Subject: Lift cart for our depot tracks

Hello,

We run repair depots for rail vehicles. Our fitters take gearboxes and compressors down from under raised vehicles and put them back. We need a hand-pushed cart for the depot track, with a powered lift table whose deck can be moved sideways to line up bolt holes. We would take twelve a year.

It must carry 2,000 kg standing on a foot of 400 x 400 mm or more. Lowered, the deck may be at most 550 mm above the rails; raised, it must reach at least 1,600 mm, within 45 seconds. The deck should measure at least 1,100 x 1,800 mm. One person must be able to move it 40 mm each way under full load, and lock it. Count on 100,000 full lifts in its life.

The track is 1,435 mm gauge, with flange grooves 45 mm wide and 40 mm deep. Between the pit posts there is room for 1,800 mm of width and 2,500 mm of length. Two people push the loaded cart, and it must stay parked on a 2 % fall. Our tug pulls with a 40 mm pin. A fork truck lifts the cart off the track from the side, with tines 120 x 50 mm at 655 mm centres, so please stay under 1,300 kg.

Power is 400 V three-phase from a 16 A five-pin socket. The halls are indoors, oily and sometimes splashed (IP44). People stand beside the cart while it moves, so it must satisfy EN 1570-1, and it must come down safely if the power fails.

We understand that you have fabrication, machining, casting, forging, plastics, heat treatment and coating to call on, besides the usual trade suppliers of hydraulics, drives and controls.

Regards,
Depot equipment

---

**What the load asks**

The payload weighs 19.6 kN. Deck and platform (about 420 kg) and half the lifting gear (about 165 kg) rise with it, so the lift moves 25.4 kN. Loaded, the cart stands on the rails with about 3.1 t. A stiff frame on uneven track may rest on two diagonal wheels, so I size each wheel for 15 kN. Heights below are above the rail top.

**1. Reaching 1,800 mm from a 500 mm deck**

- Screw columns lose: in one stage, even the 1,050 mm of travel that the brief needs takes a housing longer than that, and the closed deck may be only 550 mm high.
- A double scissors loses too. One level takes 155 mm from its lower to its upper pins, so a second would put the deck at 655 mm.
- A single scissors fits. Its arms are 1,900 mm from pin to pin and open from 4.7 to 50 degrees, which gives 1,300 mm of lift.

**2. Starting from a nearly flat scissors**

At 4.7 degrees a ram pushing level on the rollers would need 25.4 / tan 4.7° = 310 kN. I incline two rams instead, from a beam near the lower rollers to a beam just past the arms' centre.

- The deck then rises 6.45 times as fast as the rams extend, so each ram needs 25.4 x 6.45 / 2 = 82 kN.
- An 80 mm bore has 5,027 mm², so lift-off takes 163 bar before friction. The relief valve is set to 200 bar, or 100 kN a ram.
- The 45 mm rod, taken over the full 936 mm between pins, buckles at about 476 kN.
- The lower beam is solid, 120 x 60 mm, laid wide in the push direction. At lift-off the push bends it with 79 kN x 215 mm / 144,000 mm³ = 118 MPa along its width and 21 kN x 215 mm / 72,000 mm³ = 63 MPa across it, about 180 MPa at the edge; turned the other way it would be about 270.

**3. Arms and pins that last**

- The arms are 120 x 60 x 8 hollow section in S355, ending in welded forks. They pass 30 mm apart to keep fingers safe.
- Centre pins are 60 mm, end pins 30 mm, all in dry PTFE-lined bushes that need no grease.
- The ram pins bend hardest. At relief pressure, 50 kN x 24.5 mm / 4,209 mm³ gives 291 MPa, so they are 42CrMo4; the centre and end pins are C45.
- The right-hand pivot blocks locate the scissors. The left ones float in their forks, so weld shrinkage cannot jam it.
- Guide strips on the base and keepers on the platform catch the roller pins if an off-centre load tips the table. Whether they, the pins and the welds hold with the load at a rear corner of the raised deck has still to be worked out.

**4. Moving two tonnes sideways by hand**

Greased sliding plates at 0.15 friction would need 21.4 kN x 0.15 = 3.2 kN. Twenty track rollers under five wear strips need about 320 N at an assumed 0.015.

- The rollers' axles lie in notched ribs under the platform. I estimate 8.8 kN on the worst roller, against a static rating of 22 kN.
- The deck moves freely for 44 mm. Two rubber buffers then take 13 J over 6 mm; the loaded deck at 0.1 m/s brings 11 J.
- Four guide bolts in slots hold the deck down. A star knob at each end clamps it.

**5. Wheels, parking and handling**

- Flanges reach 22 mm below the rail top. Their 22.5 mm thickness plus 10 mm side play needs 32.5 mm of groove.
- Each wheel has two sealed 6208 bearings on a fixed stub axle. At the 40 mm journal, 15 kN x 46 mm / 6,283 mm³ = 110 MPa.
- An M16 screw presses on the tread of each left wheel. At 9 N m it gives 9 / (0.2 x 0.016) = 2.8 kN, so two hold about 1.1 kN at 0.2 friction. A 2 % fall pulls with 0.61 kN.
- Fork pockets are 130 x 70 mm inside, 656 mm apart. The towing eyes have 50 mm holes.

**6. People beside a descending table**

- A trip bar hangs all round under the platform. It opens four switches and has 20 mm of travel.
- Lowering flow is held to 4.5 l/min, at most 48 mm/s, so the 15 mm left after the switches open lasts 0.3 s.
- Hose-burst valves sit on both rams. Two swing-over props hold the table up for service.
- Raise and lower are hold-to-run buttons. A pull knob under the left side member opens the lowering valve without power.

**7. Power, hoses and leads**

- Pump torque at 163 bar is 2.1 cm³ x 16.3 MPa / 2π = 5.4 N m; the 2.2 kW motor is rated at 7.3.
- The rams take 3.5 litres. At 5.7 l/min that is 37 s.
- One hose follows the left inner arm to a tee, then one goes to each ram. The trip lead climbs the right arms, never between them.
- The mains cable runs along the left rail into an IP66 box beside the pack.

**How it is made, at twelve a year**

- Frame members, arms and beams: sawn section or bar, welded. No press tools are worth having at this number.
- Plates, ribs, lugs and skirts: laser-cut. Base rails are also bent.
- Wheels: 48 a year, sand cast in ductile iron with 3 degrees of draft, then turned.
- Pins, bosses, rollers and round ram parts: turned; ram eyes: milled. Scissor and ram pins and the scissor rollers are hardened and ground.
- Pin holes in the arms are bored in line after welding; ram lugs and pivot blocks are bored first and welded on a mandrel.
- Trip bar: an aluminium extrusion, about 75 m a year, with a hollow that takes the corners. Corners and the hand control's cradle: printed nylon.
- Bought: power pack, switchgear, switches, hand control, inlet, bearings, track rollers, bushes, seals, buffers, knobs and fasteners.

**Order of assembly**

1. Weld and paint chassis, base, arm pairs, platform and deck.
2. Fit wheels and parking screws. Bolt the base on its eight studs, with pack and control box.
3. Fit the props to the outer arms and join the arm pairs with the centre pins. Add rollers and rams, each ram foot first.
4. Lower the scissors in behind the guide strips, push it under them and pin it.
5. Fit deck rollers, buffers, switches and trip bar to the platform. Lower it on, pin it through the holes in its sides and bolt on the keepers.
6. Lay on the deck; fit guide bolts and knobs, then lock the bolts with their nuts from below.
7. Fit inlet and hand control, run hoses and leads, fill, bleed, set the limit switch and test under load.

For service, the glands unscrew with a pin spanner and every scissor and ram pin comes out after its circlip.

**Check against the brief**

- 2,000 kg: to be tested; calculated 163 bar against 200. On a 400 x 400 mm foot: not shown. The bending of the 6 mm deck plate, with the foot at its worst place, must be worked out before release.
- Deck height: met, 500 mm lowered (at most 550) and 1,800 raised (at least 1,600).
- 45 s: to be tested; calculated 37 s.
- Deck size: met, 1,320 x 2,040 mm against 1,100 x 1,800.
- Sideways 40 mm: met, 44 mm free each way. One-person force under load, and the hold of the clamped knobs: to be tested.
- 100,000 lifts: to be tested. I estimate about 137,000 for the worst seam, at an inner arm's centre boss.
- Grooves, tines, tug pin and socket: met. The flanges need 32.5 x 22 mm of the 45 x 40 mm grooves, the pockets take 120 x 50 mm tines at 655 mm, the eyes pass the 40 mm pin, and the inlet has five pins for 400 V, 16 A.
- Width and length: met, 1,604 mm over the loop of the hand control's lead and 2,260 mm over the eyes, against 1,800 and 2,500.
- Mass: to be weighed; adding up the assemblies gives about 1,110 kg against 1,300.
- Two-person push: to be tested; 300 to 600 N at 1 to 2 % rolling resistance.
- Parking on 2 %: missed. Both screws hold 1.1 kN against 0.61, but only 0.56 if one is loose or oil halves the friction. To be tested with the spring brakes.
- IP44: to be tested.
- Oily halls: missed by the deck buffers, whose natural rubber swells in oil. They must become nitrile rubber of the same stiffness.
- Lowering without power: to be tested.
- EN 1570-1: to be assessed. Protection against overload is missed over most of the lift: at 200 bar the deck can push with about 2.4 times its rating only 500 mm up, and with about three times near the top.

Weak spots, of which I accept only the first (the model still has the parking screws, and lacks both the overload stop and the spring-applied brakes called for below):

- The closed arm angle is under the usual 6 degrees. That is the price of the low deck, and it sets the ram force.
- The relief valve is the only load limit. Near the top the deck can push with about three times its rating. That could lift a vehicle off its stands, so before release an overload stop that reads both oil pressure and arm angle must be added. Its limit has to follow the pressure at full load, from 163 bar closed to about 81 at the top, where each ram needs 25.4 x 3.2 / 2 = 40.6 kN. Its sensors and circuit are still to be worked out, and its allowance for friction found by test.
- The parking screws rely on the user tightening both. One alone holds 0.56 kN against 0.61, so before release spring-applied brakes, held off only while the cart is pushed or towed, must replace them and be tested on oily wheels. At 0.1 friction they have to press on the treads with at least 0.61 / 0.1 = 6.1 kN in all; their springs, linkage and release are still to be worked out.

design.py (build123d, millimetres) builds the pieces and their assembly, and ends with product, the parts list, where each made piece names the folder of its shop programs. Its other words: bodies: what moves as one, the first standing still; joins: how the copies of a body hold; joints: a tree, each at 0 in the pose drawn; stops: copies that meet at the end of a range; loops: pins that close a linkage; couples: gears, screws, belts and cables; followers: pushed along until they touch; rolls: how it runs on the floor; cables: drawn only; order: each copy with the way it comes from, and how far; show: about six seconds of the product at work; comes_out: pulls right out; along: threaded on before the wire is fixed; bends: pressed aside as the other moves; in_place: wound, tied or threaded where it sits; carries: the load of its use; yearly: how many are made in a year; spec: the ratings, loads, sizes and flows of such a product; drives: what moves each axis; tools: tool points with their payload. Part 1 of 4:

FILE: design.py
"""Rail cart with a 2000 kg scissor lift table and a deck that shifts sideways.
x runs across the track, y along it, z up from the tips of the wheel flanges, which run in grooves beside the rails."""
import math

from build123d import *


# ---------------------------------------------------------------- chassis
GAUGE, SIDE_PLAY = 1435, 10  # standard gauge track
RAIL_TOP = 22  # height of the wheel flanges
CART_W, CART_L, CHASSIS_Z = 1600, 2030, RAIL_TOP + 240
BEAM_H = 80
END_BEAM = (80, BEAM_H, 4, 8)  # hollow section: width, height, wall, corner
SIDE_MEMBER = (200, BEAM_H, 5, 10)
POCKET = (140, 80, 5, 8)
POCKET_L, POCKET_Y = 1360, 328
END_CAP_T, CAP_PLAY, VENT_D = 5, 0.2, 6
HOUSING_W, HOUSING_L, HOUSING_H, PLATE_T = 115, 280, 220, 10
CORNER_R, EDGE_R = 5, 4  # rounded corners and edges of the housings and the deck
FITTING_PITCH = 40  # two M5 holes in the front housings
EYE_W, EYE_L, EYE_HOLE = 105, 115, 50
FRAME_X = CART_W / 2 - HOUSING_W
HOUSING_X = FRAME_X + HOUSING_W / 2
AXLE_Y = (CART_L - HOUSING_L) / 2
BEAM_Z = CHASSIS_Z - BEAM_H / 2
SIDE_MEMBER_L = CART_L - 2 * END_BEAM[0]

# ---------------------------------------------------------------- axles and wheels
TREAD_D, WHEEL_W, WHEEL_X = 200, 80, 690
FLANGE_D = TREAD_D + 2 * RAIL_TOP
FLANGE_T, FLANGE_TIP = (GAUGE - SIDE_PLAY) / 2 - WHEEL_X, 15
HUB_D, RIM_D, WEB_Z, WEB_T, WHEEL_DRAFT = 108, 170, 28, 20, 3
RIBS, RIB_T, RIB_H, RIB_R, WEB_R = 6, 12, 20, 2.5, 6
BEARING_D, BEARING_OD, BEARING_W = 40, 80, 18  # 6208
LIP_D, LIP_T, SPACER_L, SPACER_D = 72, 5, 32, 50
WHEEL_SEAT = BEARING_OD - 0.02  # N7
WHEEL_CLIP_Z = LIP_T + 2 * BEARING_W + SPACER_L
WHEEL_GROOVE, BORE_CLIP_T, BORE_CLIP_SLOT = 83.5, 2.5, 2.65  # DIN 472 80
AXLE_Z = FLANGE_D / 2
AXLE_D, AXLE_WALL, AXLE_L = 60.3, 8, 1300
AXLE_LUG_R, AXLE_LUG_X, AXLE_LUG_HOLE = 45, (567, 670), 61.2  # the hole passes tube that is 1% over size
STUB_D, STUB_PLAY, STUB_IN, STUB_TAP = 47, 0.1, 80, 28  # the tube's ends are drilled out for the spigots
STUB_COLLAR = WHEEL_X - 2 - AXLE_L / 2
STUB_SEAT = WHEEL_X + LIP_T - AXLE_L / 2
STUB_END = STUB_SEAT + 2 * BEARING_W + SPACER_L - 1
CAP_D, CAP_T, CAP_NOSE = 56, 16, 4
BRAKE_KNOB, BRAKE_THREAD, BRAKE_PITCH = (80, 44), 16, 2  # a parking screw presses on the tread of each left wheel
BRAKE_STUD, BRAKE_TIP = 50, (12, 4)
LEG_Z = CHASSIS_Z - HOUSING_H / 2

# ---------------------------------------------------------------- base frame of the lift
TABLE_W, TABLE_L = 1200, 2010
BASE_X, BASE_H, BASE_T, BASE_R, RAIL_W = 598, 60, 5, 7.5, 143
RAIL_L, RAIL_Y, RAIL_X = TABLE_L - BASE_T, BASE_T / 2, BASE_X - RAIL_W
FLOOR_Z = CHASSIS_Z + BASE_T
ROW_PITCH, ROW_HOLES, ROW_D, ROW_H = 45, 44, 6.6, 49
ACCESS_Y, ACCESS_H, ACCESS = 940, 32, (19, 16)  # slot kept clear of the bend
TIE_W, TIE_NOTCH, TIE_NOTCH_X = 120, (40, 10), 285
STUD_X, STUD_IN, STUD_L, STUD_HOLE = 315, 25, 25, 16  # the holes pass the studs' weld collars (ISO 13918 RD)
RAIL_STUD_X, RAIL_STUD_Y = 535, 180
FRONT_NOTCH, FRONT_RELIEF = (70, 25), 4
FRONT_HOLES, FRONT_SLOTS, FRONT_SLOT = ((93, 26), (150, 45)), (555, 47), (16, 7)
FRONT_TIE_Y, REAR_TIE_Y = -TABLE_L / 2 + BASE_T, TABLE_L / 2
TRAY_W, TRAY_L = 440, 500
TRAY_Y = FRONT_TIE_Y + TIE_W + TRAY_L / 2
STRIP, STRIP_L, STRIP_Y, STRIP_GAP = (12, 5), 700, 600, 2  # clear of the roller pins' noses, which they catch if the table tips or a roller breaks
KEEPER, KEEPER_L, KEEPER_OUT, KEEPER_PITCH = (50, 6), 349, 11, 230  # under the noses of the upper roller pins
STOP_W, STOP_Y = 40, -700
CATCH, CATCH_L, CATCH_X, CATCH_Y = (30, 15), 35, 565, 700  # the service props butt against it
LIMIT_PLATE, LIMIT_PLATE_Y, LIMIT_PLATE_Z, LIMIT_SET = (125, 56, 3), 195, CHASSIS_Z + 62, 5  # slots set the top height
LIMIT_BODY, LIMIT_Y, LIMIT_Z, LIMIT_LEVER, LIMIT_SCREWS = (80, 27, 30), 268, CHASSIS_Z + 75.5, 33, (-50, -25)
LIMIT_BOLT_Y = [RAIL_Y + (k + 0.5) * ROW_PITCH for k in (3, 4)]

# ---------------------------------------------------------------- platform and deck
PLATFORM_Z, PLATFORM_T, BAR_H, BAR_T = CHASSIS_Z + 236, 6, 95, 8
CEILING_Z = PLATFORM_Z - PLATFORM_T
BAR_Z = CEILING_Z - BAR_H / 2
INSIDE_X, INSIDE_Y = TABLE_W / 2 - BAR_T, TABLE_L / 2 - BAR_T
STRINGER, STRINGER_X = (50, 50, 4, 6), 330
PIN_ACCESS = 38  # passes the pivot pins, and takes hooks to lift a dead table open
TRACK, TRACK_AT = (220, 760, 8), (420, 610)  # doubles the platform over the upper rollers
YOKE_BORE, YOKE_HUB, YOKE_D, YOKE_W, YOKE_OUT = 17, 27, 40, 21, 12  # track rollers NUTR 17 under the deck, and how far they stand out
YOKE_X, YOKE_Y = (-569, -190, 190, 569), (-800, -400, 0, 400, 800)
YOKE_AXLE_L, YOKE_NOTCH, YOKE_WINDOW, AXLE_WINDOW = 37, 17.3, (44, 24), (19, 38)
CROSS_T, CROSS_H, CROSS_GAP = 12, 27, 22  # a pair of ribs carries each row of rollers
MIDDLE_H, MIDDLE_STEP = (68, 44), (370, 384)  # the middle pair: depths between the arms and over them, and where they change
SIDE_TOE, SIDE_TOE_H = 45, (5, 8)  # the side ribs run out over the outer arms, for a longer weld
WEAR_STRIP, WEAR_STRIP_L = (60, 6), 1280
DECK_W, DECK_L, DECK_T, SKIRT_H, SKIRT_T, END_SKIRT_T = 1320, 2040, 6, 80, 8, 10
YOKE_Z = PLATFORM_Z + YOKE_OUT - YOKE_D / 2
DECK_Z = PLATFORM_Z + YOKE_OUT + WEAR_STRIP[1] + DECK_T
SKIRT_Z = DECK_Z - SKIRT_H / 2
SHIFT, DECK_X = 50, 40
PLATE_W = DECK_W - 2 * (SKIRT_T + SHIFT)  # the platform's plate stands out of its sides, and is the deck's solid stop
BUFFER, BUFFER_STUD, BUFFER_SQUEEZE = (40, 30), 10, 6  # two rubber buffers a side take 13 J before that stop
BUFFER_Y, BUFFER_Z, BUFFER_HOLE, BUFFER_LUG = 850, CEILING_Z - 30, 48, (54, 52, 12)  # the holes leave them room to bulge
BUFFER_X = PLATE_W / 2 + BUFFER_SQUEEZE - BUFFER[1]
GUIDE_X, GUIDE_Z, GUIDE_D, GUIDE_SLOT, GUIDE_PLAY = 456, PLATFORM_Z - 23, 10, 13, 3  # these bolts only hold the deck on, and never reach the ends of their slots
GUIDE_L, GUIDE_WASHER = (DECK_L - TABLE_L) / 2 + GUIDE_PLAY, (10.5, 30, 2.5)
KNOB_D, KNOB_H, KNOB_STUD, KNOB_ROOT = 58, 32, 25, 14
TYPE_PLATE, TYPE_PLATE_AT = (86, 52, 1), (509, PLATFORM_Z - 38)

# ---------------------------------------------------------------- trip bar
TRIP_X, TRIP_Y, TRIP_Z, TRIP_TRAVEL = 596, 1001, PLATFORM_Z - 144, 20  # the switches open after 3.5 at the ends and 5 at the sides; the rest lasts 0.3 s
TRIP_W, TRIP_NOSE, TRIP_STEP, TRIP_WALL = 18, 17, 7.5, 2
TRIP_INSIDE, TRIP_LEAD, TRIP_NOTCH = 7, 2, (16, 10)  # at rest its bevelled top stands inside the platform; notches pass the hangers' spacers
TRIP_H = CEILING_Z - BAR_H + TRIP_INSIDE - TRIP_Z
TRIP_SPIGOT = 25
HANGER_X, HANGER_Z = 200, PLATFORM_Z - 78
HANGER_Y = (-790, -110, 110, 790)  # along each side, clear of the centre pin and the prop
HANGER_W, HANGER_T, HANGER_TOP, HANGER_LOW, HANGER_OFF = 24, 3, 12, 54, 15
HANGER_PIN, HANGER_PIN_L, HANGER_PIN_UP, HANGER_TAP = 5, 5, 24, 6.5
SWITCH_X, SWITCH_Z, SWITCH_BODY, SWITCH_PITCH = 270, PLATFORM_Z - 62, (32, 60, 20), 20  # at the lever's shaft
SWITCH_LOW, SWITCH_SCREW, SWITCH_ENTRY, SWITCH_LEVER, SWITCH_ROLL = 10, 22, (8, 40), 40, 12  # from the shaft

# ---------------------------------------------------------------- scissors
LIFT, PAYLOAD = 1300, 2000
ARM_HALF, ROLLER_D, ROLLER_W = 950, 70, 55
ARM, ARM_L, PIN_OFFSET = (120, 60, 8, 16), 1790, 26  # section and offset of the end pins
INNER_X, OUTER_X = 415, 505  # the arms pass 30 apart (EN 1570-1)
CHEEK_T, CHEEK_L, CHEEK_R, BORE_EDGE = 8, 220, 30, 1
BEAM_CHEEK_T, BEAM_LAND = 15, 12  # takes the lower beam, with land for a 10 mm fillet all round
BEAM_CHEEK_L, BEAM_CHEEK_TIP = 450, 16  # it runs out to a point near the arm's neutral line, under the inner arm
FORK_W, BEAM_FORK_W = ARM[1] + 2 * CHEEK_T, ARM[1] + CHEEK_T + BEAM_CHEEK_T
BLOCK, FLOATING_W = 70, 49  # square bar of the fixed pivots; the right ones locate, the left ones float in their forks
PIN_D, CENTRE_D, RAM_PIN_D, NOSE_D = 30, 60, 35, 26
PIN_BUSH, CENTRE_BUSH, RAM_BUSH, BUSH_GRIP = 34, 65, 39, 0.07  # H7 seats of the composite bushes and their oversize
BUSH_L, BUSH_T, CENTRE_BUSH_L, CENTRE_BUSH_T = 26, 2, 50, 2.5
PIN_PLAY, SLIP, END_PLAY, PIN_HEAD, PIN_TIP, PIN_LEAD = 0.06, 0.04, 0.3, 4, 3, 3
SHIMS = {30: (42, 2.5), 35: (45, 2.5), 60: (75, 3)}  # DIN 988: outside, and the mean of a pack that is picked to suit the weldment
RELIEF_R, RELIEF_DEPTH, CENTRE_HOLE = 1, 0.4, 4
PIN_FLAT, PIN_STOP, PIN_STOP_L, PIN_STOP_GAP = 0.5, (10, 4), 24, 0.3  # a flat on the head lies against a welded stop
CIRCLIPS = {30: (28.6, 1.5, 1.6, 3.5, 5), 35: (33, 1.5, 1.6, 3.9, 5.6), 60: (57, 2, 2.15, 5.8, 7.4)}  # DIN 471: groove, ring, slot, back, lug
BOSS_D, BOSS_L, BOSS_EDGE = 95, 100, 1.5
BOSS_NECK_D, BOSS_NECK_L = 80, 40  # the end away from the other arm clears the upper beam and the middle ribs
BOSS_PLAY, BOSS_BEVEL = 0.2, 7.5  # both walls of an arm are bevelled, so that its boss is welded through
UPPER_BEAM, UPPER_BEAM_U = (120, 80, 12.5, 20), 110  # u runs along an arm from the centre pin, v across it
LOWER_BEAM, LOWER_BEAM_AT = (120, 60), (860, 14)  # section, wide so that the rams don't bend the arms sideways; it stands clear of the roller pins for its weld
PAD_W, PAD_U, PAD_GAP = 30, 865, 0.3  # the inner arms settle on the lower beam under load
TORQUE_TUBE, TORQUE_TUBE_AT = (60.3, 8), (-230, 15)  # it ties the inner arms close under their top walls
PROP_L, PROP_T, PROP_HUB, PROP_TIP, PROP_PLAY = 520, 20, 30, 10, 0.2  # service props on the outer arms
PROP_AT, PROP_COLLAR_D, PROP_COLLAR, PROP_REST = (690, 30), 48, 11, 450
INNER_SPAN, OUTER_SPAN = 2 * INNER_X - ARM[1], 2 * (OUTER_X - BEAM_CHEEK_T) - ARM[1]
LOW_Z, HIGH_Z = FLOOR_Z + ROLLER_D / 2, CEILING_Z - ROLLER_D / 2
CENTRE_Z = (LOW_Z + HIGH_Z) / 2
SHUT = math.degrees(math.asin((HIGH_Z - LOW_Z) / 2 / ARM_HALF))
OPEN = math.degrees(math.asin((HIGH_Z - LOW_Z + LIFT) / 2 / ARM_HALF))
SKEW = math.degrees(math.asin(PIN_OFFSET / ARM_HALF))
PIVOT_Y = ARM_HALF * math.cos(math.radians(SHUT))
STOP_H = CENTRE_Z - STOP_Y * math.tan(math.radians(SHUT - SKEW)) - ARM[0] / 2 / math.cos(math.radians(SHUT - SKEW)) - FLOOR_Z
PAD_SLOPE = 2 * SHUT - SKEW
PAD_V = LOWER_BEAM_AT[1] + LOWER_BEAM[1] / 2
PAD_H = PAD_U * math.tan(math.radians(PAD_SLOPE)) - ARM[0] / 2 / math.cos(math.radians(PAD_SLOPE)) - PAD_V - PAD_GAP
BOSS_PITCH = BOSS_L + 2 * CENTRE_BUSH_T + SHIMS[CENTRE_D][1]
CENTRE_GRIP = BOSS_PITCH + BOSS_L + 2 * CENTRE_BUSH_T
PROP_TAPER = math.degrees(math.asin((PROP_HUB - PROP_TIP) / PROP_L))
LOWER_PIN_L, UPPER_PIN_L = 129, 95

# ---------------------------------------------------------------- rams
RAM_X, RAM_FOOT, RAM_HEAD = 245, (797, -55), (243, 53)  # foot on the outer arms, head on the inner ones, as u and v
LUG_T, LUG_R, LUG_GAP, LUG_FINGER, LUG_REACH, LUG_HOLE = 15, 32, 54, 10, 70, 35.25  # the eyes float 4 each way
RAM_EYE_D, RAM_EYE_W, RAM_NECK, RAM_BUSH_L = 64, 46, 44, 40  # the neck keeps its 8 mm fillet clear of the lugs
BORE, BARREL_D, BARREL_L, ROD_D, ROD_L, WELD_BEVEL = 80, 95, 453, 45, 404, 5
ROD_PILOT, ROD_PILOT_L, ROD_END, ROD_BUSH, ROD_BUSH_L, ROD_BUSH_IN = 25, 14, 36, 50, 20, 6
RAM_CAP_T, RAM_SPIGOT, PORT_D, PORT_PITCH, PORT_FLAT, PORT_DRILL, PORT_TAP = 28, 3, 13.16, 1.337, 46, 11.8, 14  # G 1/4
PORT_Z, PORT_SPOT = 12, 20  # the spot face (ISO 1179-1) ends 6 short of the barrel's seam
OIL_WAY, OIL_WAY_UP, ELBOW_TURN = 8, 26, 45  # port and oil way lie on top, so that the air leaves with the oil
PISTON_L, PISTON_D, PISTON_THREAD, PISTON_TAP, PISTON_HOLE = 56, 79.5, 16, 39, 44
SPANNER_D, SPANNER_PITCH = 6, 50
SEAL_GROOVE, RING_GROOVE, SEAL_SQUEEZE = (70, 40, 7.2), (77, 5, 15.2), 1.6  # floor diameter, start, width; the lip's oversize
GLAND_D, GLAND_PITCH, GLAND_L, GLAND_FLANGE, GLAND_PILOT = 85, 2, 40, 6, 12  # screwed in, M85 x 2: it stops the piston at full pressure
GLAND_SPANNER, WIPER, BREATHER_R = 70, (55, 7), 32

# ---------------------------------------------------------------- power pack and controls
PACK_X, PACK_Y, PACK_UP = -85, -622, 105
MOTOR_D, MOTOR_L, MOTOR_FLANGE, MOTOR_SHAFT, MOTOR_BOX = 174, 283, 140, (24, 50), 98  # IEC 90L B14
MANIFOLD_L, TANK_W, TANK_H, TANK_L, PACK_BOLTS = 70, 180, 170, 265, (190, 60)
RELEASE_X, RELEASE_DROP, RELEASE_PLATE, RELEASE_D = -655, 25, (50, 45, 5), 5  # pull knob that lowers without power, under the left side member
BOX, BOX_AT, BOX_WALL, BOX_BOSS, LID_H = (180, 300, 95), (125, -720), 3, 6, 15
BOX_BOLTS, LID_BOLTS = (130, 240), (160, 280)
GLANDS = {20: [(45, 68), (-45, 68)], 16: [(-54, 34), (-18, 34), (18, 34), (54, 34), (0, 68)]}
MOUNT, DIN_Y, DIN_L, DIN_BOLTS = (150, 260, 4), -65, 150, 120
BOARD, BOARD_Y, BOARD_BOLTS, BOARD_UP = (130, 80, 1.6), 50, (120, 70), 10
INLET, INLET_RISE, INLET_Y, INLET_MOUTH, INLET_TILT = (72, 105, 34), (70, 48), 23, 54, 15
HAND_D, HAND_L, HAND_UP, HAND_CAP = 40, 175, 30, 5
CRADLE, CRADLE_WALL, CRADLE_BACK = (46, 184, 26), 4, 42  # the back wall takes the push on the stop button
DEVICES = {"Motor protector": (49.5, 45, 90, 72, 25, 4), "Contactor": (3, 45, 77, 74, 27, 4), "Power supply": (-38, 35, 90, 55, 18, 4),
           "Mains terminals": (-65, 18, 64, 44, 8, 3)}  # place on the rail, width, length, height, nose, poles
PLUGS = {"J1": (-38, -31), "J5": (14, -31), "J6": (-44, 31), "J3": (-18, 31), "J2": (14, 31), "J4": (44, 31)}  # on the relay board
MAINS_D, MOTOR_CABLE_D, LEAD_D, EARTH_D, CORE_D, WIRE_D, HOSE_D = 12, 9, 6, 4.6, 3, 2, 14
CLAMP_UP, CLAMP_U, HOSE_V = 18, (-650, -400, -150), -46  # along the left inner arm
CLIP_UP, CLIP_U, CLIP_V = 7, (-800, -580, -360, -140), 34  # on the faces of the right arms that look away from each other
ARCH_V, ARCH_IN = 52, 20  # between two clips the trip lead arches over the torque tube
LOOP_U, LOOP_CLIP, LOOP_V = 65, 25, 95  # the trip lead hangs under the centre pin
GRIP_Y, GRIP_UP = 85, 8  # where the mains cord and the hand control's lead cross the rails
CLIP_Z, CLIP_X, CLIP_Y, LINK_Y = CEILING_Z - 57, 460, (-750, -450, -150, 150, 450, 750), 935  # inside the platform

X, Y, Z = Vector(1, 0, 0), Vector(0, 1, 0), Vector(0, 0, 1)
SIDES = (1, -1)
CORNERS = [(a, b) for b in (-1, 1) for a in SIDES]
UP = (Align.CENTER, Align.CENTER, Align.MIN)
DOWN = (Align.CENTER, Align.CENTER, Align.MAX)
FLIP = Rot(180, 0, 0)


def at(origin, z=Z, x=None):
    """A place with the piece's z along z and its x along x."""
    return Plane(origin, x_dir=x or (Y if abs(z.X) > 0.9 else X), z_dir=z).location


def polar(r, degrees):
    return Vector(r * math.cos(math.radians(degrees)), r * math.sin(math.radians(degrees)))


def tangent(r, point, side):
    """Where a line from point touches the circle r about the origin."""
    return polar(r, math.degrees(math.atan2(point[1], point[0]) + side * math.acos(r / math.hypot(*point))))


def grid(w, l):
    return [(a * w / 2, b * l / 2) for a, b in CORNERS]


def turned(profile):
    """A round piece from its half section: (diameter, z) points."""
    with BuildPart() as piece:
        with BuildSketch(Plane.XZ):
            Polygon(*[(d / 2, z) for d, z in profile], align=None)
        revolve(axis=Axis.Z)
    return piece.part


def sleeve(bore, outside, length, edge=0.5):
    """Half section of a ring with broken edges."""
    return [(bore + 2 * edge, 0), (outside - 2 * edge, 0), (outside, edge), (outside, length - edge), (outside - 2 * edge, length), (bore + 2 * edge, length), (bore, length - edge), (bore, edge)]


def hollow_bar(section, length):
    w, h, wall, r = section
    with BuildPart() as bar:
        with BuildSketch():
            RectangleRounded(w, h, r)
            RectangleRounded(w - 2 * wall, h - 2 * wall, r - wall, mode=Mode.SUBTRACT)
        extrude(amount=length / 2, both=True)
    return bar.part


def flat_bar(section, length):
    with BuildPart() as bar:
        Box(*section, length)
    return bar.part


def end_cap(section):
    """A plate that closes a hollow section, with a vent for welding."""
    w, h, wall, r = section
    with BuildPart() as cap:
        with BuildSketch():
            RectangleRounded(w - 2 * wall - CAP_PLAY, h - 2 * wall - CAP_PLAY, r - wall)
            Circle(VENT_D / 2, mode=Mode.SUBTRACT)
        extrude(amount=END_CAP_T)
    return cap.part


def round_tube(d, wall, length):
    with BuildPart() as tube:
        Cylinder(d / 2, length)
        Hole(d / 2 - wall)
    return tube.part


def vented(bar, wall):
    """A section that its neighbours close, with a vent for welding in its underside."""
    with BuildPart() as piece:
        add(bar)
        with Locations(Plane.ZX.offset(bar.bounding_box().max.Y)):
            Hole(VENT_D / 2, wall + 1)
    return piece.part


def pin_plate(outline, t, hole):
    """A plate with a pin's hole at its origin, led in from both sides."""
    with BuildPart() as plate:
        extrude(outline, t)
        with Locations(Plane.XY.offset(t), Plane.YX):
            CounterSinkHole(hole / 2, hole / 2 + BORE_EDGE, counter_sink_angle=90)
    return plate.part


def wedge(width, height, slope):
    """A slice of square bar whose top rises along x."""
    rise = width / 2 * math.tan(math.radians(slope))
    with BuildPart() as block:
        with BuildSketch(Plane.XZ):
            Polygon((-width / 2, 0), (width / 2, 0), (width / 2, height + rise), (-width / 2, height - rise), align=None)
        extrude(amount=width / 2, both=True)
    return block.part


# ================================================================ chassis
def make_end_beam():
    return hollow_bar(END_BEAM, 2 * FRAME_X)


def make_beam_cap():
    return end_cap(END_BEAM)


def make_side_member():
    return vented(hollow_bar(SIDE_MEMBER, SIDE_MEMBER_L), SIDE_MEMBER[2])


def make_fork_pocket():
    return hollow_bar(POCKET, POCKET_L)


def make_housing_leg():
    with BuildPart() as leg:
        with BuildSketch() as outline:
            Rectangle(HOUSING_W, HOUSING_H, align=(Align.MIN, Align.CENTER))
            fillet(outline.vertices().group_by(Axis.X)[-1], CORNER_R)
        extrude(amount=PLATE_T)
        fillet(leg.faces().sort_by(Axis.Z)[-1].edges().sort_by(Axis.X)[1:], EDGE_R)
    return leg.part


BRAKE_HOLES = {b: (HOUSING_W / 2, b * (LEG_Z - AXLE_Z)) for b in (-1, 1)}  # level with the axle, in the front (-1) and the rear leg


def brake_leg(end):
    """The inner leg of a left housing, tapped for the parking screw."""
    with BuildPart() as leg:
        add(make_housing_leg())
        with Locations(BRAKE_HOLES[end]):
            Hole(BRAKE_THREAD / 2)  # M16
    return leg.part


def make_front_brake_leg():
    return brake_leg(-1)


def make_rear_brake_leg():
    return brake_leg(1)


def make_housing_top(tapped=False):
    with BuildPart() as top:
        Box(HOUSING_W, HOUSING_L - 2 * PLATE_T, PLATE_T, align=UP)
        fillet(top.edges().group_by(Axis.Z)[-1].sort_by(Axis.X)[-1], CORNER_R)
        if tapped:
            with GridLocations(1, FITTING_PITCH, 1, 2):
                Hole(5 / 2)  # M5
    return top.part


def make_front_housing_top():
    return make_housing_top(tapped=True)


def make_towing_eye():
    with BuildPart() as eye:
        with BuildSketch():
            Rectangle(EYE_W, EYE_L - EYE_W / 2, align=(Align.CENTER, Align.MIN))
            with Locations((0, EYE_L - EYE_W / 2)):
                Circle(EYE_W / 2)
                Circle(EYE_HOLE / 2, mode=Mode.SUBTRACT)
            Rectangle(EYE_W, END_BEAM[0] - 2 * END_BEAM[3], align=(Align.CENTER, Align.MAX))  # lap under the beam
        extrude(amount=PLATE_T)
    return eye.part


def make_axle_tube():
    with BuildPart() as tube:
        add(vented(round_tube(AXLE_D, AXLE_WALL, AXLE_L), AXLE_WALL))
        with Locations(Plane.XY.offset(AXLE_L / 2), Plane.YX.offset(AXLE_L / 2)):
            CounterSinkHole(STUB_D / 2, STUB_D / 2 + BORE_EDGE, STUB_IN + 2, 90)
            with Locations((0, 0, -STUB_IN - 2)):
                Cone(0, STUB_D / 2, 0.3 * STUB_D, align=DOWN, mode=Mode.SUBTRACT)
    return tube.part


def make_axle_lug():
    with BuildPart() as lug:
        with BuildSketch():
            Circle(AXLE_LUG_R)
            Rectangle(2 * AXLE_LUG_R, CHASSIS_Z - BEAM_H - AXLE_Z, align=(Align.CENTER, Align.MIN))
            with Locations((0, (AXLE_D - AXLE_LUG_HOLE) / 2)):  # the lug rests on the axle
                Circle(AXLE_LUG_HOLE / 2, mode=Mode.SUBTRACT)
        extrude(amount=PLATE_T)
    return lug.part


STUB_SPIGOT = [(STUB_D - STUB_PLAY - 2, -STUB_IN), (STUB_D - STUB_PLAY, 1 - STUB_IN), (STUB_D - STUB_PLAY, 0), (AXLE_D - 4, 0), (AXLE_D, 2)]
STUB_JOURNAL = [(BEARING_D - 2, STUB_END), (BEARING_D, STUB_END - 1), (BEARING_D, STUB_SEAT), (SPACER_D, STUB_SEAT), (SPACER_D, STUB_COLLAR), (AXLE_D - 2, STUB_COLLAR), (AXLE_D, STUB_COLLAR - 1)]


def make_stub_axle():
    with BuildPart() as stub:
        add(turned([(0, -STUB_IN), *STUB_SPIGOT, *STUB_JOURNAL[::-1], (0, STUB_END)]))
        with Locations((0, 0, STUB_END)):
            Hole(12 / 2, STUB_TAP)  # M12
            Hole(10.2 / 2, STUB_TAP + 6)
    return stub.part


WHEEL_BACK = [(FLANGE_D - 6, 0), (FLANGE_D, 3), (FLANGE_D, FLANGE_TIP - 2)]
WHEEL_TYRE = [(TREAD_D - 4, WHEEL_W), (TREAD_D, WHEEL_W - 2), (TREAD_D, FLANGE_T + 2), (TREAD_D + 4, FLANGE_T), (FLANGE_D - 4, FLANGE_TIP), (FLANGE_D, FLANGE_TIP - 2)]
WHEEL_BORE = [(BEARING_OD + 2, WHEEL_W), (WHEEL_SEAT, WHEEL_W - 1), (WHEEL_SEAT, LIP_T), (LIP_D, LIP_T), (LIP_D, 0)]


def wheel_pockets(past=0):
    """The cast recesses on both sides of the web, with the ribs left in the outer one; past: how far they stand out of the faces."""
    lean = 2 * math.tan(math.radians(WHEEL_DRAFT))
    with BuildPart() as pockets:
        for floor, mouth in ((WEB_Z, -past), (WEB_Z + WEB_T, WHEEL_W + past)):
            flare = lean * abs(mouth - floor)
            with BuildSketch(Plane.XZ) as recess:
                Polygon(*[(d / 2, z) for d, z in ((HUB_D + 4, floor), (RIM_D - 4, floor), (RIM_D - 4 + flare, mouth), (HUB_D + 4 - flare, mouth))], align=None)
                fillet(recess.vertices().filter_by_position(Axis.Y, floor - 1, floor + 1), WEB_R)
            revolve(axis=Axis.Z)
        with BuildSketch(Plane.XY.offset(WEB_Z + WEB_T)):
            with PolarLocations((HUB_D + RIM_D) / 4, RIBS, 30):
                Rectangle((RIM_D - HUB_D) / 2 + 8, RIB_T)
        extrude(amount=RIB_H, taper=WHEEL_DRAFT, mode=Mode.SUBTRACT)
        ribs = pockets.faces().filter_by(GeomType.PLANE).filter_by_position(Axis.Z, WEB_Z + WEB_T + 1, WEB_Z + WEB_T + RIB_H + 1)
        fillet(ribs.edges(), RIB_R)
    return pockets.part


def make_wheel():
    with BuildPart() as wheel:
        add(turned([*WHEEL_BACK, *WHEEL_TYRE[-2::-1], *WHEEL_BORE]))
        add(wheel_pockets(), mode=Mode.SUBTRACT)
        with Locations((0, 0, WHEEL_CLIP_Z)):
            Cylinder(WHEEL_GROOVE / 2, BORE_CLIP_SLOT, align=UP, mode=Mode.SUBTRACT)
    return wheel.part


SPACER = sleeve(BEARING_D + 0.5, SPACER_D, SPACER_L)


def make_bearing_spacer():
    return turned(SPACER)


HUB_CAP = [(SPACER_D - 1, 0), (SPACER_D, 0.5), (SPACER_D, CAP_NOSE), (CAP_D, CAP_NOSE), (CAP_D, CAP_T - 1.5), (CAP_D - 3, CAP_T)]


def make_hub_cap():
    return turned([(13, 0), *HUB_CAP, (13, CAP_T)])


# ================================================================ base frame
def make_base_rail():
    with BuildPart() as rail:
        with BuildSketch(Plane.YZ) as section:
            Polygon((0, 0), (RAIL_W, 0), (RAIL_W, BASE_H), (RAIL_W - BASE_T, BASE_H), (RAIL_W - BASE_T, BASE_T), (0, BASE_T), align=None)
            fillet(section.vertices().sort_by_distance((RAIL_W, 0))[0], BASE_R + BASE_T)
            fillet(section.vertices().sort_by_distance((RAIL_W - BASE_T, BASE_T))[0], BASE_R)
        extrude(amount=RAIL_L / 2, both=True)
        with BuildSketch(Plane.XZ.offset(-RAIL_W)):
            with Locations((0, ROW_H)):
                with GridLocations(ROW_PITCH, 1, ROW_HOLES, 1):
                    Circle(ROW_D / 2)
            with Locations(*[(s * ACCESS_Y, ACCESS_H) for s in SIDES]):
                SlotOverall(*ACCESS, rotation=90)
        extrude(amount=BASE_T, mode=Mode.SUBTRACT)
        with Locations(*[(s * RAIL_STUD_Y, RAIL_STUD_X - RAIL_X) for s in SIDES]):
            Hole(STUD_HOLE / 2)
    return rail.part


def make_front_plate():
    with BuildPart() as plate:
        with BuildSketch() as outline:
            Rectangle(2 * BASE_X, BASE_H, align=(Align.CENTER, Align.MIN))
            fillet(outline.vertices().group_by(Axis.Y)[0], BASE_R + BASE_T)
            Rectangle(2 * RAIL_X, 2 * FRONT_RELIEF, mode=Mode.SUBTRACT)
            RectangleRounded(FRONT_NOTCH[0], 2 * FRONT_NOTCH[1], 3, mode=Mode.SUBTRACT)  # hose and cable way
            with Locations(*[(s * x, z) for x, z in FRONT_HOLES for s in SIDES]):
                Circle(11 / 2, mode=Mode.SUBTRACT)
            with Locations(*[(s * FRONT_SLOTS[0], FRONT_SLOTS[1]) for s in SIDES]):
                SlotOverall(*FRONT_SLOT, mode=Mode.SUBTRACT)
        extrude(amount=BASE_T)
    return plate.part


def make_base_tie():
    with BuildPart() as tie:
        with BuildSketch():
            Rectangle(2 * RAIL_X, TIE_W, align=(Align.CENTER, Align.MIN))
            with GridLocations(2 * TIE_NOTCH_X, 1, 2, 1):
                RectangleRounded(TIE_NOTCH[0], 2 * TIE_NOTCH[1], 3, mode=Mode.SUBTRACT)
            with Locations(*[(s * STUD_X, STUD_IN) for s in SIDES]):
                Circle(STUD_HOLE / 2, mode=Mode.SUBTRACT)
        extrude(amount=BASE_T)
    return tie.part


PACK_HOLES = [(PACK_X + x, PACK_Y + MANIFOLD_L / 2 + y) for x, y in grid(*PACK_BOLTS)]
BOX_HOLES = [(BOX_AT[0] + x, BOX_AT[1] + y) for x, y in grid(*BOX_BOLTS)]


def make_pack_tray():
    with BuildPart() as tray:
        Box(TRAY_W, TRAY_L, BASE_T, align=UP)
        with Locations(*[(x, y - TRAY_Y) for x, y in PACK_HOLES]):
            Hole(9 / 2)
        with Locations(*[(x, y - TRAY_Y) for x, y in BOX_HOLES]):
            Hole(5 / 2)  # M5
    return tray.part


def bearing_block(width):
    with BuildPart() as block:
        Box(BLOCK, BLOCK, width)
        with Locations(Plane.XY.offset(width / 2), Plane.YX.offset(width / 2)):
            CounterSinkHole(PIN_BUSH / 2, PIN_BUSH / 2 + BUSH_T, counter_sink_angle=90)
    return block.part


def make_pivot_block():
    return bearing_block(ROLLER_W)


def make_floating_block():
    return bearing_block(FLOATING_W)


def make_guide_strip():
    return flat_bar(STRIP, STRIP_L)


def make_arm_stop():
    return wedge(STOP_W, STOP_H, SHUT - SKEW)


def make_prop_catch():  # one in each rail, and one on each outer arm for the prop to lie on
    return flat_bar(CATCH, CATCH_L)


def make_limit_plate():
    with BuildPart() as plate:
        with BuildSketch():
            RectangleRounded(*LIMIT_PLATE[:2], 3)
            with Locations(*[(y - LIMIT_PLATE_Y, CHASSIS_Z + ROW_H - LIMIT_PLATE_Z) for y in LIMIT_BOLT_Y]):
                SlotCenterToCenter(2 * LIMIT_SET, ROW_D, mode=Mode.SUBTRACT)
            with Locations(*[(LIMIT_Y + y - LIMIT_PLATE_Y, LIMIT_Z - LIMIT_PLATE_Z) for y in LIMIT_SCREWS]):
                Circle(5.5 / 2, mode=Mode.SUBTRACT)
        extrude(amount=LIMIT_PLATE[2])
    return plate.part


# ================================================================ scissors
def make_arm():
    w, h, wall, r = ARM
    with BuildPart() as arm:
        with BuildSketch(Plane.YZ):
            RectangleRounded(w, h, r)
            RectangleRounded(w - 2 * wall, h - 2 * wall, r - wall, mode=Mode.SUBTRACT)
        extrude(amount=ARM_L / 2, both=True)
        for turn, d in zip((Rot(), FLIP), (BOSS_D + BOSS_PLAY, BOSS_NECK_D + BOSS_PLAY)):
            with Locations(turn * Pos(0, 0, h / 2)):
                CounterSinkHole(d / 2, d / 2 + BOSS_BEVEL, h / 2, 90)
    return arm.part


def make_arm_cap():
    return end_cap(ARM)


def make_cheek():
    with BuildSketch() as outline:
        Rectangle(CHEEK_L, 2 * CHEEK_R, align=(Align.MAX, Align.CENTER))
        fillet(outline.vertices().group_by(Axis.X)[0], 10)
        Circle(CHEEK_R)
    return pin_plate(outline.sketch, CHEEK_T, PIN_D)


def make_beam_cheek():
    front, back = (LOWER_BEAM_AT[0] - ARM_HALF + s * (LOWER_BEAM[0] / 2 + BEAM_LAND) for s in (-1, 1))
    low, high = (LOWER_BEAM_AT[1] + s * (LOWER_BEAM[1] / 2 + BEAM_LAND) for s in (-1, 1))
    with BuildSketch() as outline:
        Polygon(tangent(CHEEK_R, (back, high), -1), (back, high), (front, high), *[(-BEAM_CHEEK_L, s * BEAM_CHEEK_TIP / 2) for s in SIDES], (front, low), (back, low), tangent(CHEEK_R, (back, low), 1), align=None)
        fillet(outline.vertices().filter_by_position(Axis.X, -BEAM_CHEEK_L - 1, back + 1), BEAM_CHEEK_TIP / 2)
        Circle(CHEEK_R)
    return pin_plate(outline.sketch, BEAM_CHEEK_T, PIN_D)


BOSS_OUTSIDE = [(BOSS_NECK_D - 2 * BOSS_EDGE, 0), (BOSS_NECK_D, BOSS_EDGE), (BOSS_NECK_D, BOSS_NECK_L), (BOSS_D, BOSS_NECK_L + (BOSS_D - BOSS_NECK_D) / 2),
                (BOSS_D, BOSS_L - BOSS_EDGE), (BOSS_D - 2 * BOSS_EDGE, BOSS_L)]
BOSS_INSIDE = [(CENTRE_BUSH + 2 * BOSS_EDGE, BOSS_L), (CENTRE_BUSH, BOSS_L - BOSS_EDGE), (CENTRE_BUSH, BOSS_EDGE), (CENTRE_BUSH + 2 * BOSS_EDGE, 0)]


def make_centre_boss():
    return turned(BOSS_OUTSIDE + BOSS_INSIDE)


def make_upper_beam():
    with BuildPart() as beam:
        add(hollow_bar(UPPER_BEAM, INNER_SPAN))
        with Locations(Plane.XZ.offset(UPPER_BEAM[1] / 2)):
            Hole(8 / 2, UPPER_BEAM[2] + 1)  # M8, for the hose tee
    return beam.part


def make_lower_beam():
    return flat_bar(LOWER_BEAM, OUTER_SPAN)


def make_rest_pad():
    return wedge(PAD_W, PAD_H, PAD_SLOPE)


def make_torque_tube():
    return vented(round_tube(*TORQUE_TUBE, INNER_SPAN), TORQUE_TUBE[1])


def make_head_lug():  # forked over the upper beam
    face, middle, half = UPPER_BEAM_U + UPPER_BEAM[0] / 2 - RAM_HEAD[0], -RAM_HEAD[1], UPPER_BEAM[1] / 2 + LUG_FINGER
    high, low = (face - LUG_REACH, middle + half), (face + LUG_FINGER, middle - half)
    with BuildSketch() as outline:
        Circle(LUG_R)
        Polygon(tangent(LUG_R, high, -1), high, (high[0], low[1]), low, tangent(LUG_R, low, 1), align=None)
        with Locations((face, middle)):
            Rectangle(UPPER_BEAM[0], UPPER_BEAM[1] + 0.4, align=(Align.MAX, Align.CENTER), mode=Mode.SUBTRACT)
    return pin_plate(outline.sketch, LUG_T, LUG_HOLE)


def make_foot_lug():  # seats on the front and the underside of the lower beam
    face, under = (LOWER_BEAM_AT[k] - LOWER_BEAM[k] / 2 - RAM_FOOT[k] for k in (0, 1))
    high, low = (face - LUG_FINGER, under + LOWER_BEAM[1]), (face + LUG_REACH, under - LUG_FINGER)
    with BuildSketch() as outline:
        Circle(LUG_R)
        Polygon(tangent(LUG_R, low, -1), low, (low[0], under), (face, under), (face, high[1]), high, tangent(LUG_R, high, 1), align=None)
    return pin_plate(outline.sketch, LUG_T, LUG_HOLE)


def make_service_prop():  # swung over from the side with the table up, it falls on the rail and slides to its catch
    with BuildPart() as prop:
        with BuildSketch():
            Circle(PROP_HUB)
            with Locations((PROP_L, 0)):
                Circle(PROP_TIP)
            Polygon(*[polar(r, s * (90 - PROP_TAPER)) + (x, 0) for r, x, s in ((PROP_HUB, 0, -1), (PROP_TIP, PROP_L, -1), (PROP_TIP, PROP_L, 1), (PROP_HUB, 0, 1))], align=None)
            Circle(PIN_D / 2 + 0.25, mode=Mode.SUBTRACT)
        extrude(amount=PROP_T)
    return prop.part


def clip_groove(d, grip):
    """Floor diameter, start and width; a shim lies between the grip and the circlip."""
    return CIRCLIPS[d][0], grip + SHIMS[d][1] + END_PLAY, CIRCLIPS[d][2]


def pin_outline(d, grip, length=None):
    """Outside of a headed pin from its tip to its head; the head seats at z = 0. With length it has a nose that runs behind a strip."""
    shank, end = d - PIN_PLAY, sum(clip_groove(d, grip)[1:]) + PIN_TIP
    tip = [(NOSE_D - 2, length), (NOSE_D, length - 1), (NOSE_D, end + PIN_LEAD)] if length else [(shank - 2, end + PIN_LEAD)]
    return [*tip, (shank, end), (shank, 0), (d + 5, 0), (d + 6, -0.5), (d + 6, 1 - PIN_HEAD), (d + 4, -PIN_HEAD)]


def grooved(profile, grooves):
    with BuildPart() as piece:
        add(turned(profile))
        for floor, start, width in grooves:
            with BuildSketch(Plane.XZ):
                with Locations((floor / 2, start)):
                    Rectangle(10, width, align=Align.MIN)
            revolve(axis=Axis.Z, mode=Mode.SUBTRACT)
    return piece.part


def headed_pin(d, grip, length=None, flat=True):
    outline = pin_outline(d, grip, length)
    with BuildPart() as pin:
        add(grooved([(0, outline[0][1]), *outline, (0, -PIN_HEAD)], [clip_groove(d, grip)]))
        with BuildSketch(Plane.XZ):
            with Locations((d / 2 - RELIEF_DEPTH + RELIEF_R, RELIEF_R)):
                Circle(RELIEF_R)  # grinding relief
        revolve(axis=Axis.Z, mode=Mode.SUBTRACT)
        with Locations((0, 0, outline[0][1])):
            Cone(0, CENTRE_HOLE * math.tan(math.radians(30)), CENTRE_HOLE, align=DOWN, mode=Mode.SUBTRACT)
        if flat:
            with Locations((d / 2 + PIN_FLAT, 0, 0)):
                Box(d, d, PIN_HEAD, align=(Align.MIN, Align.CENTER, Align.MAX), mode=Mode.SUBTRACT)
    return pin.part


def make_pin_stop():
    return flat_bar(PIN_STOP, PIN_STOP_L)


PIVOT_PIN, CENTRE_PIN, RAM_PIN = (PIN_D, FORK_W), (CENTRE_D, CENTRE_GRIP), (RAM_PIN_D, LUG_GAP + 2 * LUG_T)
LOWER_PIN, UPPER_PIN, PROP_PIN = (PIN_D, BEAM_FORK_W, LOWER_PIN_L), (*PIVOT_PIN, UPPER_PIN_L), (PIN_D, PROP_T + 2 * PROP_PLAY)
PROP_PIN_L = sum(clip_groove(*PROP_PIN)[1:]) + PIN_TIP  # short, to clear the trip bar
PROP_PIN_OUTLINE = [(PIN_D - 2, PROP_PIN_L), (PIN_D - PIN_PLAY, PROP_PIN_L - 1), (PIN_D - PIN_PLAY, 0), (PROP_COLLAR_D - 1, 0), (PROP_COLLAR_D, -0.5), (PROP_COLLAR_D, -PROP_COLLAR)]


def make_pivot_pin():
    return headed_pin(*PIVOT_PIN)


def make_centre_pin():
    return headed_pin(*CENTRE_PIN, flat=False)


def make_ram_pin():
    return headed_pin(*RAM_PIN)


def make_lower_roller_pin():
    return headed_pin(*LOWER_PIN)


def make_upper_roller_pin():
    return headed_pin(*UPPER_PIN)


def make_prop_pin():  # its collar is welded to the arm
    return grooved([(0, PROP_PIN_L), *PROP_PIN_OUTLINE, (0, -PROP_COLLAR)], [clip_groove(*PROP_PIN)])


ROLLER = sleeve(PIN_BUSH, ROLLER_D, ROLLER_W, BUSH_T)


def make_roller():
    return turned(ROLLER)

# ================================================================ rams
def make_ram_eye():
    with BuildPart() as eye:
        with BuildSketch():
            Circle(RAM_EYE_D / 2)
            Rectangle(RAM_NECK, RAM_EYE_D, align=(Align.MIN, Align.CENTER))
        extrude(amount=RAM_EYE_W / 2, both=True)
        with Locations(Plane.XY.offset(RAM_EYE_W / 2), Plane.YX.offset(RAM_EYE_W / 2)):
            CounterSinkHole(RAM_BUSH / 2, RAM_BUSH / 2 + 1, counter_sink_angle=90)
    return eye.part


RAM_CAP = [(BORE - 1.2, RAM_CAP_T + RAM_SPIGOT), (BORE - 0.2, RAM_CAP_T + RAM_SPIGOT - 0.5), (BORE - 0.2, RAM_CAP_T), (BARREL_D - 2, RAM_CAP_T), (BARREL_D, RAM_CAP_T - 1), (BARREL_D, 1), (BARREL_D - 2, 0)]


def make_ram_cap():
    with BuildPart() as cap:
        add(turned([(0, RAM_CAP[0][1]), *RAM_CAP, (0, 0)]))
        with Locations((OIL_WAY_UP, 0, RAM_CAP[0][1])):
            Hole(OIL_WAY / 2, RAM_CAP[0][1] - PORT_Z)  # oil way to the piston
        with Locations(Plane.YZ.offset(PORT_FLAT)):
            with Locations((0, PORT_Z)):
                Cylinder(PORT_SPOT / 2, BARREL_D / 2, align=UP, mode=Mode.SUBTRACT)  # seat of the burst valve
                Hole(PORT_D / 2, PORT_TAP)  # G 1/4
                Hole(PORT_DRILL / 2, PORT_FLAT - OIL_WAY_UP + 6)
    return cap.part


GLAND_Z = BARREL_L + GLAND_FLANGE - GLAND_L
BARREL_CORE = GLAND_D - 1.05 * GLAND_PITCH  # of the thread; it passes the piston's seal
BARREL_RELIEF = (GLAND_D + 0.5, GLAND_Z + GLAND_PILOT - 2 * GLAND_PITCH, 2 * GLAND_PITCH)
BARREL_MOUTH = [(GLAND_D + 1, BARREL_L), (GLAND_D, BARREL_L - 0.5), (GLAND_D, BARREL_RELIEF[1])]
BARREL_CONE = [(BARREL_CORE, BARREL_RELIEF[1]), (BORE, BARREL_RELIEF[1] - 4)]  # leads the seal and the gland's pilot into the bore
BARREL_FOOT = [(BARREL_D - 2 * WELD_BEVEL, 0), (BARREL_D, WELD_BEVEL)]


def make_ram_barrel():
    with BuildPart() as barrel:
        add(turned([(BORE, 0), *BARREL_FOOT, (BARREL_D, BARREL_L), *BARREL_MOUTH, *BARREL_CONE]))
        with Locations((0, 0, BARREL_RELIEF[1])):
            Cylinder(BARREL_RELIEF[0] / 2, BARREL_RELIEF[2], align=UP, mode=Mode.SUBTRACT)
    return barrel.part


ROD_TAIL = [(PISTON_THREAD - 3, -ROD_END), (PISTON_THREAD, 1.5 - ROD_END), (PISTON_THREAD, -ROD_PILOT_L),  # M16 stud
            (ROD_PILOT - SLIP - 2, -ROD_PILOT_L), (ROD_PILOT - SLIP, 1 - ROD_PILOT_L), (ROD_PILOT - SLIP, 0),  # the pilot centres the piston
            (ROD_D - 2, 0), (ROD_D - PIN_PLAY, 3)]  # lead-in for the wiper
ROD_RELIEF = (PISTON_THREAD - 3, -ROD_PILOT_L - 4, 4)
ROD_HEAD = [(ROD_D - 2 * WELD_BEVEL, ROD_L), (ROD_D - PIN_PLAY, ROD_L - WELD_BEVEL)]


def make_piston_rod():
    return grooved([(0, -ROD_END), *ROD_TAIL, *ROD_HEAD[::-1], (0, ROD_L)], [ROD_RELIEF])


PISTON = [(PISTON_D - 2, PISTON_L), (PISTON_D, PISTON_L - 1), (PISTON_D, 1), (PISTON_D - 2, 0)]  # long, so that guide ring and rod bush stay 60 apart
PISTON_SEAT = [(ROD_PILOT + 2, PISTON_L), (ROD_PILOT, PISTON_L - 1), (ROD_PILOT, PISTON_L - ROD_PILOT_L - 1)]
SPANNER_HOLES = [(s * SPANNER_PITCH / 2, 0, 0) for s in SIDES]


def make_piston():
    with BuildPart() as piston:
        add(grooved([(0, PISTON_SEAT[-1][1]), *PISTON_SEAT[::-1], *PISTON, (0, 0)], [SEAL_GROOVE, RING_GROOVE]))
        with Locations((0, 0, PISTON_L)):
            Hole(PISTON_THREAD / 2, PISTON_TAP)  # M16
            Hole(14 / 2, PISTON_HOLE)
        with Locations(*SPANNER_HOLES):
            Hole(SPANNER_D / 2, SPANNER_D)  # for a pin spanner
            with Locations((0, 0, SPANNER_D)):
                Cone(SPANNER_D / 2, 0, 0.3 * SPANNER_D, align=UP, mode=Mode.SUBTRACT)
    return piston.part


GLAND_NECK = GLAND_L - GLAND_FLANGE  # where its flange seats on the barrel
GLAND_RELIEF = (GLAND_D - 1.5 * GLAND_PITCH, GLAND_NECK - 1.5 * GLAND_PITCH, 1.5 * GLAND_PITCH)
GLAND_OUTSIDE = [(BORE - 1.1, 0), (BORE - 0.1, 1), (BORE - 0.1, GLAND_PILOT),  # the pilot centres it in the honed bore
                 (GLAND_RELIEF[0], GLAND_PILOT), (GLAND_D, GLAND_PILOT + 1.5), (GLAND_D, GLAND_NECK),
                 (BARREL_D - 1, GLAND_NECK), (BARREL_D, GLAND_NECK + 0.5), (BARREL_D, GLAND_L - 1), (BARREL_D - 2, GLAND_L)]
GLAND_INSIDE = [(WIPER[0] + 1, GLAND_L), (WIPER[0], GLAND_L - 0.5), (WIPER[0], GLAND_L - WIPER[1]), (ROD_D + 1, GLAND_L - WIPER[1])]
GLAND_SEAT = [(ROD_BUSH + 2, 0), (ROD_BUSH, 1), (ROD_BUSH, ROD_BUSH_IN + ROD_BUSH_L), (ROD_D + 1, ROD_BUSH_IN + ROD_BUSH_L)]
GLAND_HOLES = [(s * GLAND_SPANNER / 2, 0, GLAND_L) for s in SIDES]


def make_ram_gland():
    with BuildPart() as gland:
        add(grooved([*GLAND_OUTSIDE, *GLAND_INSIDE, *GLAND_SEAT[::-1]], [GLAND_RELIEF]))
        with Locations(*GLAND_HOLES):
            Hole(SPANNER_D / 2, SPANNER_D)  # for a pin spanner
            with Locations((0, 0, -SPANNER_D)):
                Cone(0, SPANNER_D / 2, 0.3 * SPANNER_D, align=DOWN, mode=Mode.SUBTRACT)
        with Locations((0, -BREATHER_R, GLAND_L)):
            Hole(4 / 2, 6)  # M4
            Hole(3.3 / 2)
    return gland.part


# ================================================================ platform, trip bar and deck
YOKES = [(x, y) for y in YOKE_Y for x in YOKE_X]


def make_platform_plate():
    with BuildPart() as plate:
        with BuildSketch():
            Rectangle(PLATE_W, TABLE_L)
            with Locations(*YOKES):
                RectangleRounded(*YOKE_WINDOW, 3, mode=Mode.SUBTRACT)  # passes a roller
                RectangleRounded(*AXLE_WINDOW, 3, mode=Mode.SUBTRACT)  # keeps its axle endwise
        extrude(amount=PLATFORM_T)
    return plate.part


def notched_rib(outline, seats):
    """A rib that hangs from y = 0, with notches into which the axles of the deck's rollers drop."""
    with BuildPart() as rib:
        with BuildSketch():
            Polygon(*outline, align=None)
            with Locations(*[(x, 0) for x in seats]):
                SlotOverall(2 * (CEILING_Z - YOKE_Z) + YOKE_BORE - SLIP, YOKE_NOTCH, rotation=90, mode=Mode.SUBTRACT)
        extrude(amount=CROSS_T)
    return rib.part


def make_middle_rib():  # from side to side, under the stringers
    near, far = (STRINGER_X + s * (STRINGER[0] / 2 + CAP_PLAY) for s in (-1, 1))
    half = [(MIDDLE_STEP[0], -MIDDLE_H[0]), (MIDDLE_STEP[1], -MIDDLE_H[1]), (INSIDE_X, -MIDDLE_H[1]), (INSIDE_X, 0), (far, 0), (far, -STRINGER[1]), (near, -STRINGER[1]), (near, 0)]
    return notched_rib([*half, *[(-x, y) for x, y in half[::-1]]], YOKE_X)


def make_cross_rib():  # between the stringers
    end = STRINGER_X - STRINGER[0] / 2
    return notched_rib([(-end, 0), (-end, -CROSS_H), (end, -CROSS_H), (end, 0)], YOKE_X[1:-1])


def make_side_rib():  # in the corner between plate and side
    end = INSIDE_X - YOKE_X[-1]
    return notched_rib([(-SIDE_TOE, 0), (-SIDE_TOE, -SIDE_TOE_H[0]), (-YOKE_D / 2, -SIDE_TOE_H[1]), (-YOKE_D / 2, -CROSS_H), (end, -CROSS_H), (end, 0)], [0])


YOKE_AXLE = sleeve(0, YOKE_BORE - SLIP, YOKE_AXLE_L, 1)[1:5]


def make_deck_roller_axle():
    return turned([(0, 0), *YOKE_AXLE, (0, YOKE_AXLE_L)])


def make_track_plate():
    with BuildPart() as plate:
        Box(*TRACK, align=UP)
    return plate.part


SIDE_HANGER_HOLES = [(y, HANGER_Z - BAR_Z) for y in HANGER_Y]


def make_platform_side():
    with BuildPart() as side:
        Box(2 * INSIDE_Y, BAR_H, BAR_T, align=UP)
        with Locations(*[(s * PIVOT_Y, HIGH_Z - BAR_Z) for s in SIDES]):
            Hole(PIN_ACCESS / 2)
        with Locations(*[(s * BUFFER_Y, BUFFER_Z - BAR_Z) for s in SIDES]):
            Hole(BUFFER_HOLE / 2)
        with Locations(*SIDE_HANGER_HOLES):
            Hole(6.6 / 2)
    return side.part


def make_buffer_lug():  # welded to the platform's plate and to a side rib
    w, h, t = BUFFER_LUG
    with BuildPart() as lug:
        with BuildSketch() as outline:
            with Locations((0, CEILING_Z - BUFFER_Z)):
                Rectangle(w, h, align=(Align.CENTER, Align.MAX))
            fillet(outline.vertices().group_by(Axis.Y)[0], 10)
        extrude(amount=t)
        Hole(8 / 2)  # M8
    return lug.part


GUIDE_HOLES = [(s * GUIDE_X, GUIDE_Z - BAR_Z) for s in SIDES]
SWITCH_HOLES = [(s * SWITCH_X + k * SWITCH_PITCH / 2, SWITCH_Z + SWITCH_SCREW - BAR_Z) for s in SIDES for k in SIDES]


def make_platform_end():
    with BuildPart() as end:
        Box(TABLE_W, BAR_H, BAR_T, align=UP)
        with Locations(*GUIDE_HOLES):
            Hole(GUIDE_D / 2)  # M10
        with Locations(*SWITCH_HOLES):
            Hole(4 / 2)  # M4
        with Locations(*[(s * HANGER_X, HANGER_Z - BAR_Z) for s in SIDES]):
            Hole(6.6 / 2)
    return end.part


def make_stringer():
    return vented(hollow_bar(STRINGER, 2 * INSIDE_Y), STRINGER[2])


def make_keeper_strip():  # bolted under the roller pins once the platform is on
    with BuildPart() as keeper:
        Box(*KEEPER, KEEPER_L)
        with Locations(*[Plane((-KEEPER_OUT, 0, s * KEEPER_PITCH / 2), z_dir=Y) for s in SIDES]):
            Hole(STUD_HOLE / 2)
    return keeper.part


def make_type_plate():
    with BuildPart() as plate:
        with BuildSketch():
            RectangleRounded(*TYPE_PLATE[:2], 2)
        extrude(amount=TYPE_PLATE[2])
    return plate.part


# The trip bar's section: x outward from its back, y up. Two fine grooves run along its face.
TRIP_FACE = TRIP_W - TRIP_STEP
TRIP_OUTLINE = [(0, 0), (TRIP_W - 1, 0), (TRIP_W, 1), (TRIP_W, TRIP_NOSE - 3), (TRIP_W - 2, TRIP_NOSE - 1), (TRIP_FACE, TRIP_NOSE + 2),
                *[(TRIP_FACE - deep, z + up) for z in (25, 32) for deep, up in ((0, 0), (0.6, 0.6), (0.6, 1.4), (0, 2))],
                (TRIP_FACE, TRIP_H - TRIP_LEAD), (TRIP_FACE - TRIP_LEAD, TRIP_H), (0, TRIP_H)]
TRIP_SOCKET = (TRIP_W - 2 * TRIP_WALL, TRIP_NOSE - 2 * TRIP_WALL - 1)
TRIP_VOID = [(TRIP_WALL + x * TRIP_SOCKET[0], TRIP_WALL + z * TRIP_SOCKET[1]) for x, z in ((0, 0), (1, 0), (1, 1), (0, 1))]


END_BAR, SIDE_BAR = (2 * (TRIP_X - TRIP_W), (-HANGER_X, HANGER_X)), (2 * (TRIP_Y - TRIP_W), HANGER_Y)  # length, and where it hangs


def trip_bar(length, hangers):
    with BuildPart() as bar:
        with BuildSketch():
            Polygon(*TRIP_OUTLINE, align=None)
            Polygon(*TRIP_VOID, align=None, mode=Mode.SUBTRACT)
        extrude(amount=length / 2, both=True)
        with Locations(*[(0, TRIP_H, z) for z in hangers]):
            Box(2 * TRIP_W, 2 * TRIP_NOTCH[1], TRIP_NOTCH[0], mode=Mode.SUBTRACT)
        with Locations(*[Plane((0, HANGER_PIN_UP, z), z_dir=-X) for z in hangers]):
            Hole(4 / 2, HANGER_TAP)  # M4
            Hole(3.3 / 2, HANGER_TAP + 1.2)
    return bar.part


def make_side_trip_bar():
    return trip_bar(*SIDE_BAR)


def make_end_trip_bar():
    return trip_bar(*END_BAR)


def make_trip_corner():
    with BuildPart() as corner:
        Box(TRIP_W, TRIP_W, TRIP_NOSE, align=Align.MIN)
        Box(TRIP_FACE, TRIP_FACE, TRIP_H, align=Align.MIN)
        fillet(corner.edges().filter_by(Axis.Z).sort_by_distance((TRIP_W, TRIP_W, 0))[0], 3)
        for plane, across in ((Plane.YZ, -1), (Plane.XZ, 1)):
            with BuildSketch(plane):
                with Locations((TRIP_W / 2, TRIP_WALL + TRIP_SOCKET[1] / 2)):
                    Rectangle(TRIP_SOCKET[0] - 0.3, TRIP_SOCKET[1] - 0.3)
            spigot = extrude(amount=across * TRIP_SPIGOT)
            chamfer(spigot.faces().sort_by_distance((0, 0, 0))[-1].edges(), 1)
    return corner.part


HANGER_SLOT = HANGER_Z - TRIP_Z - HANGER_PIN_UP  # from the screw down to the pin at rest
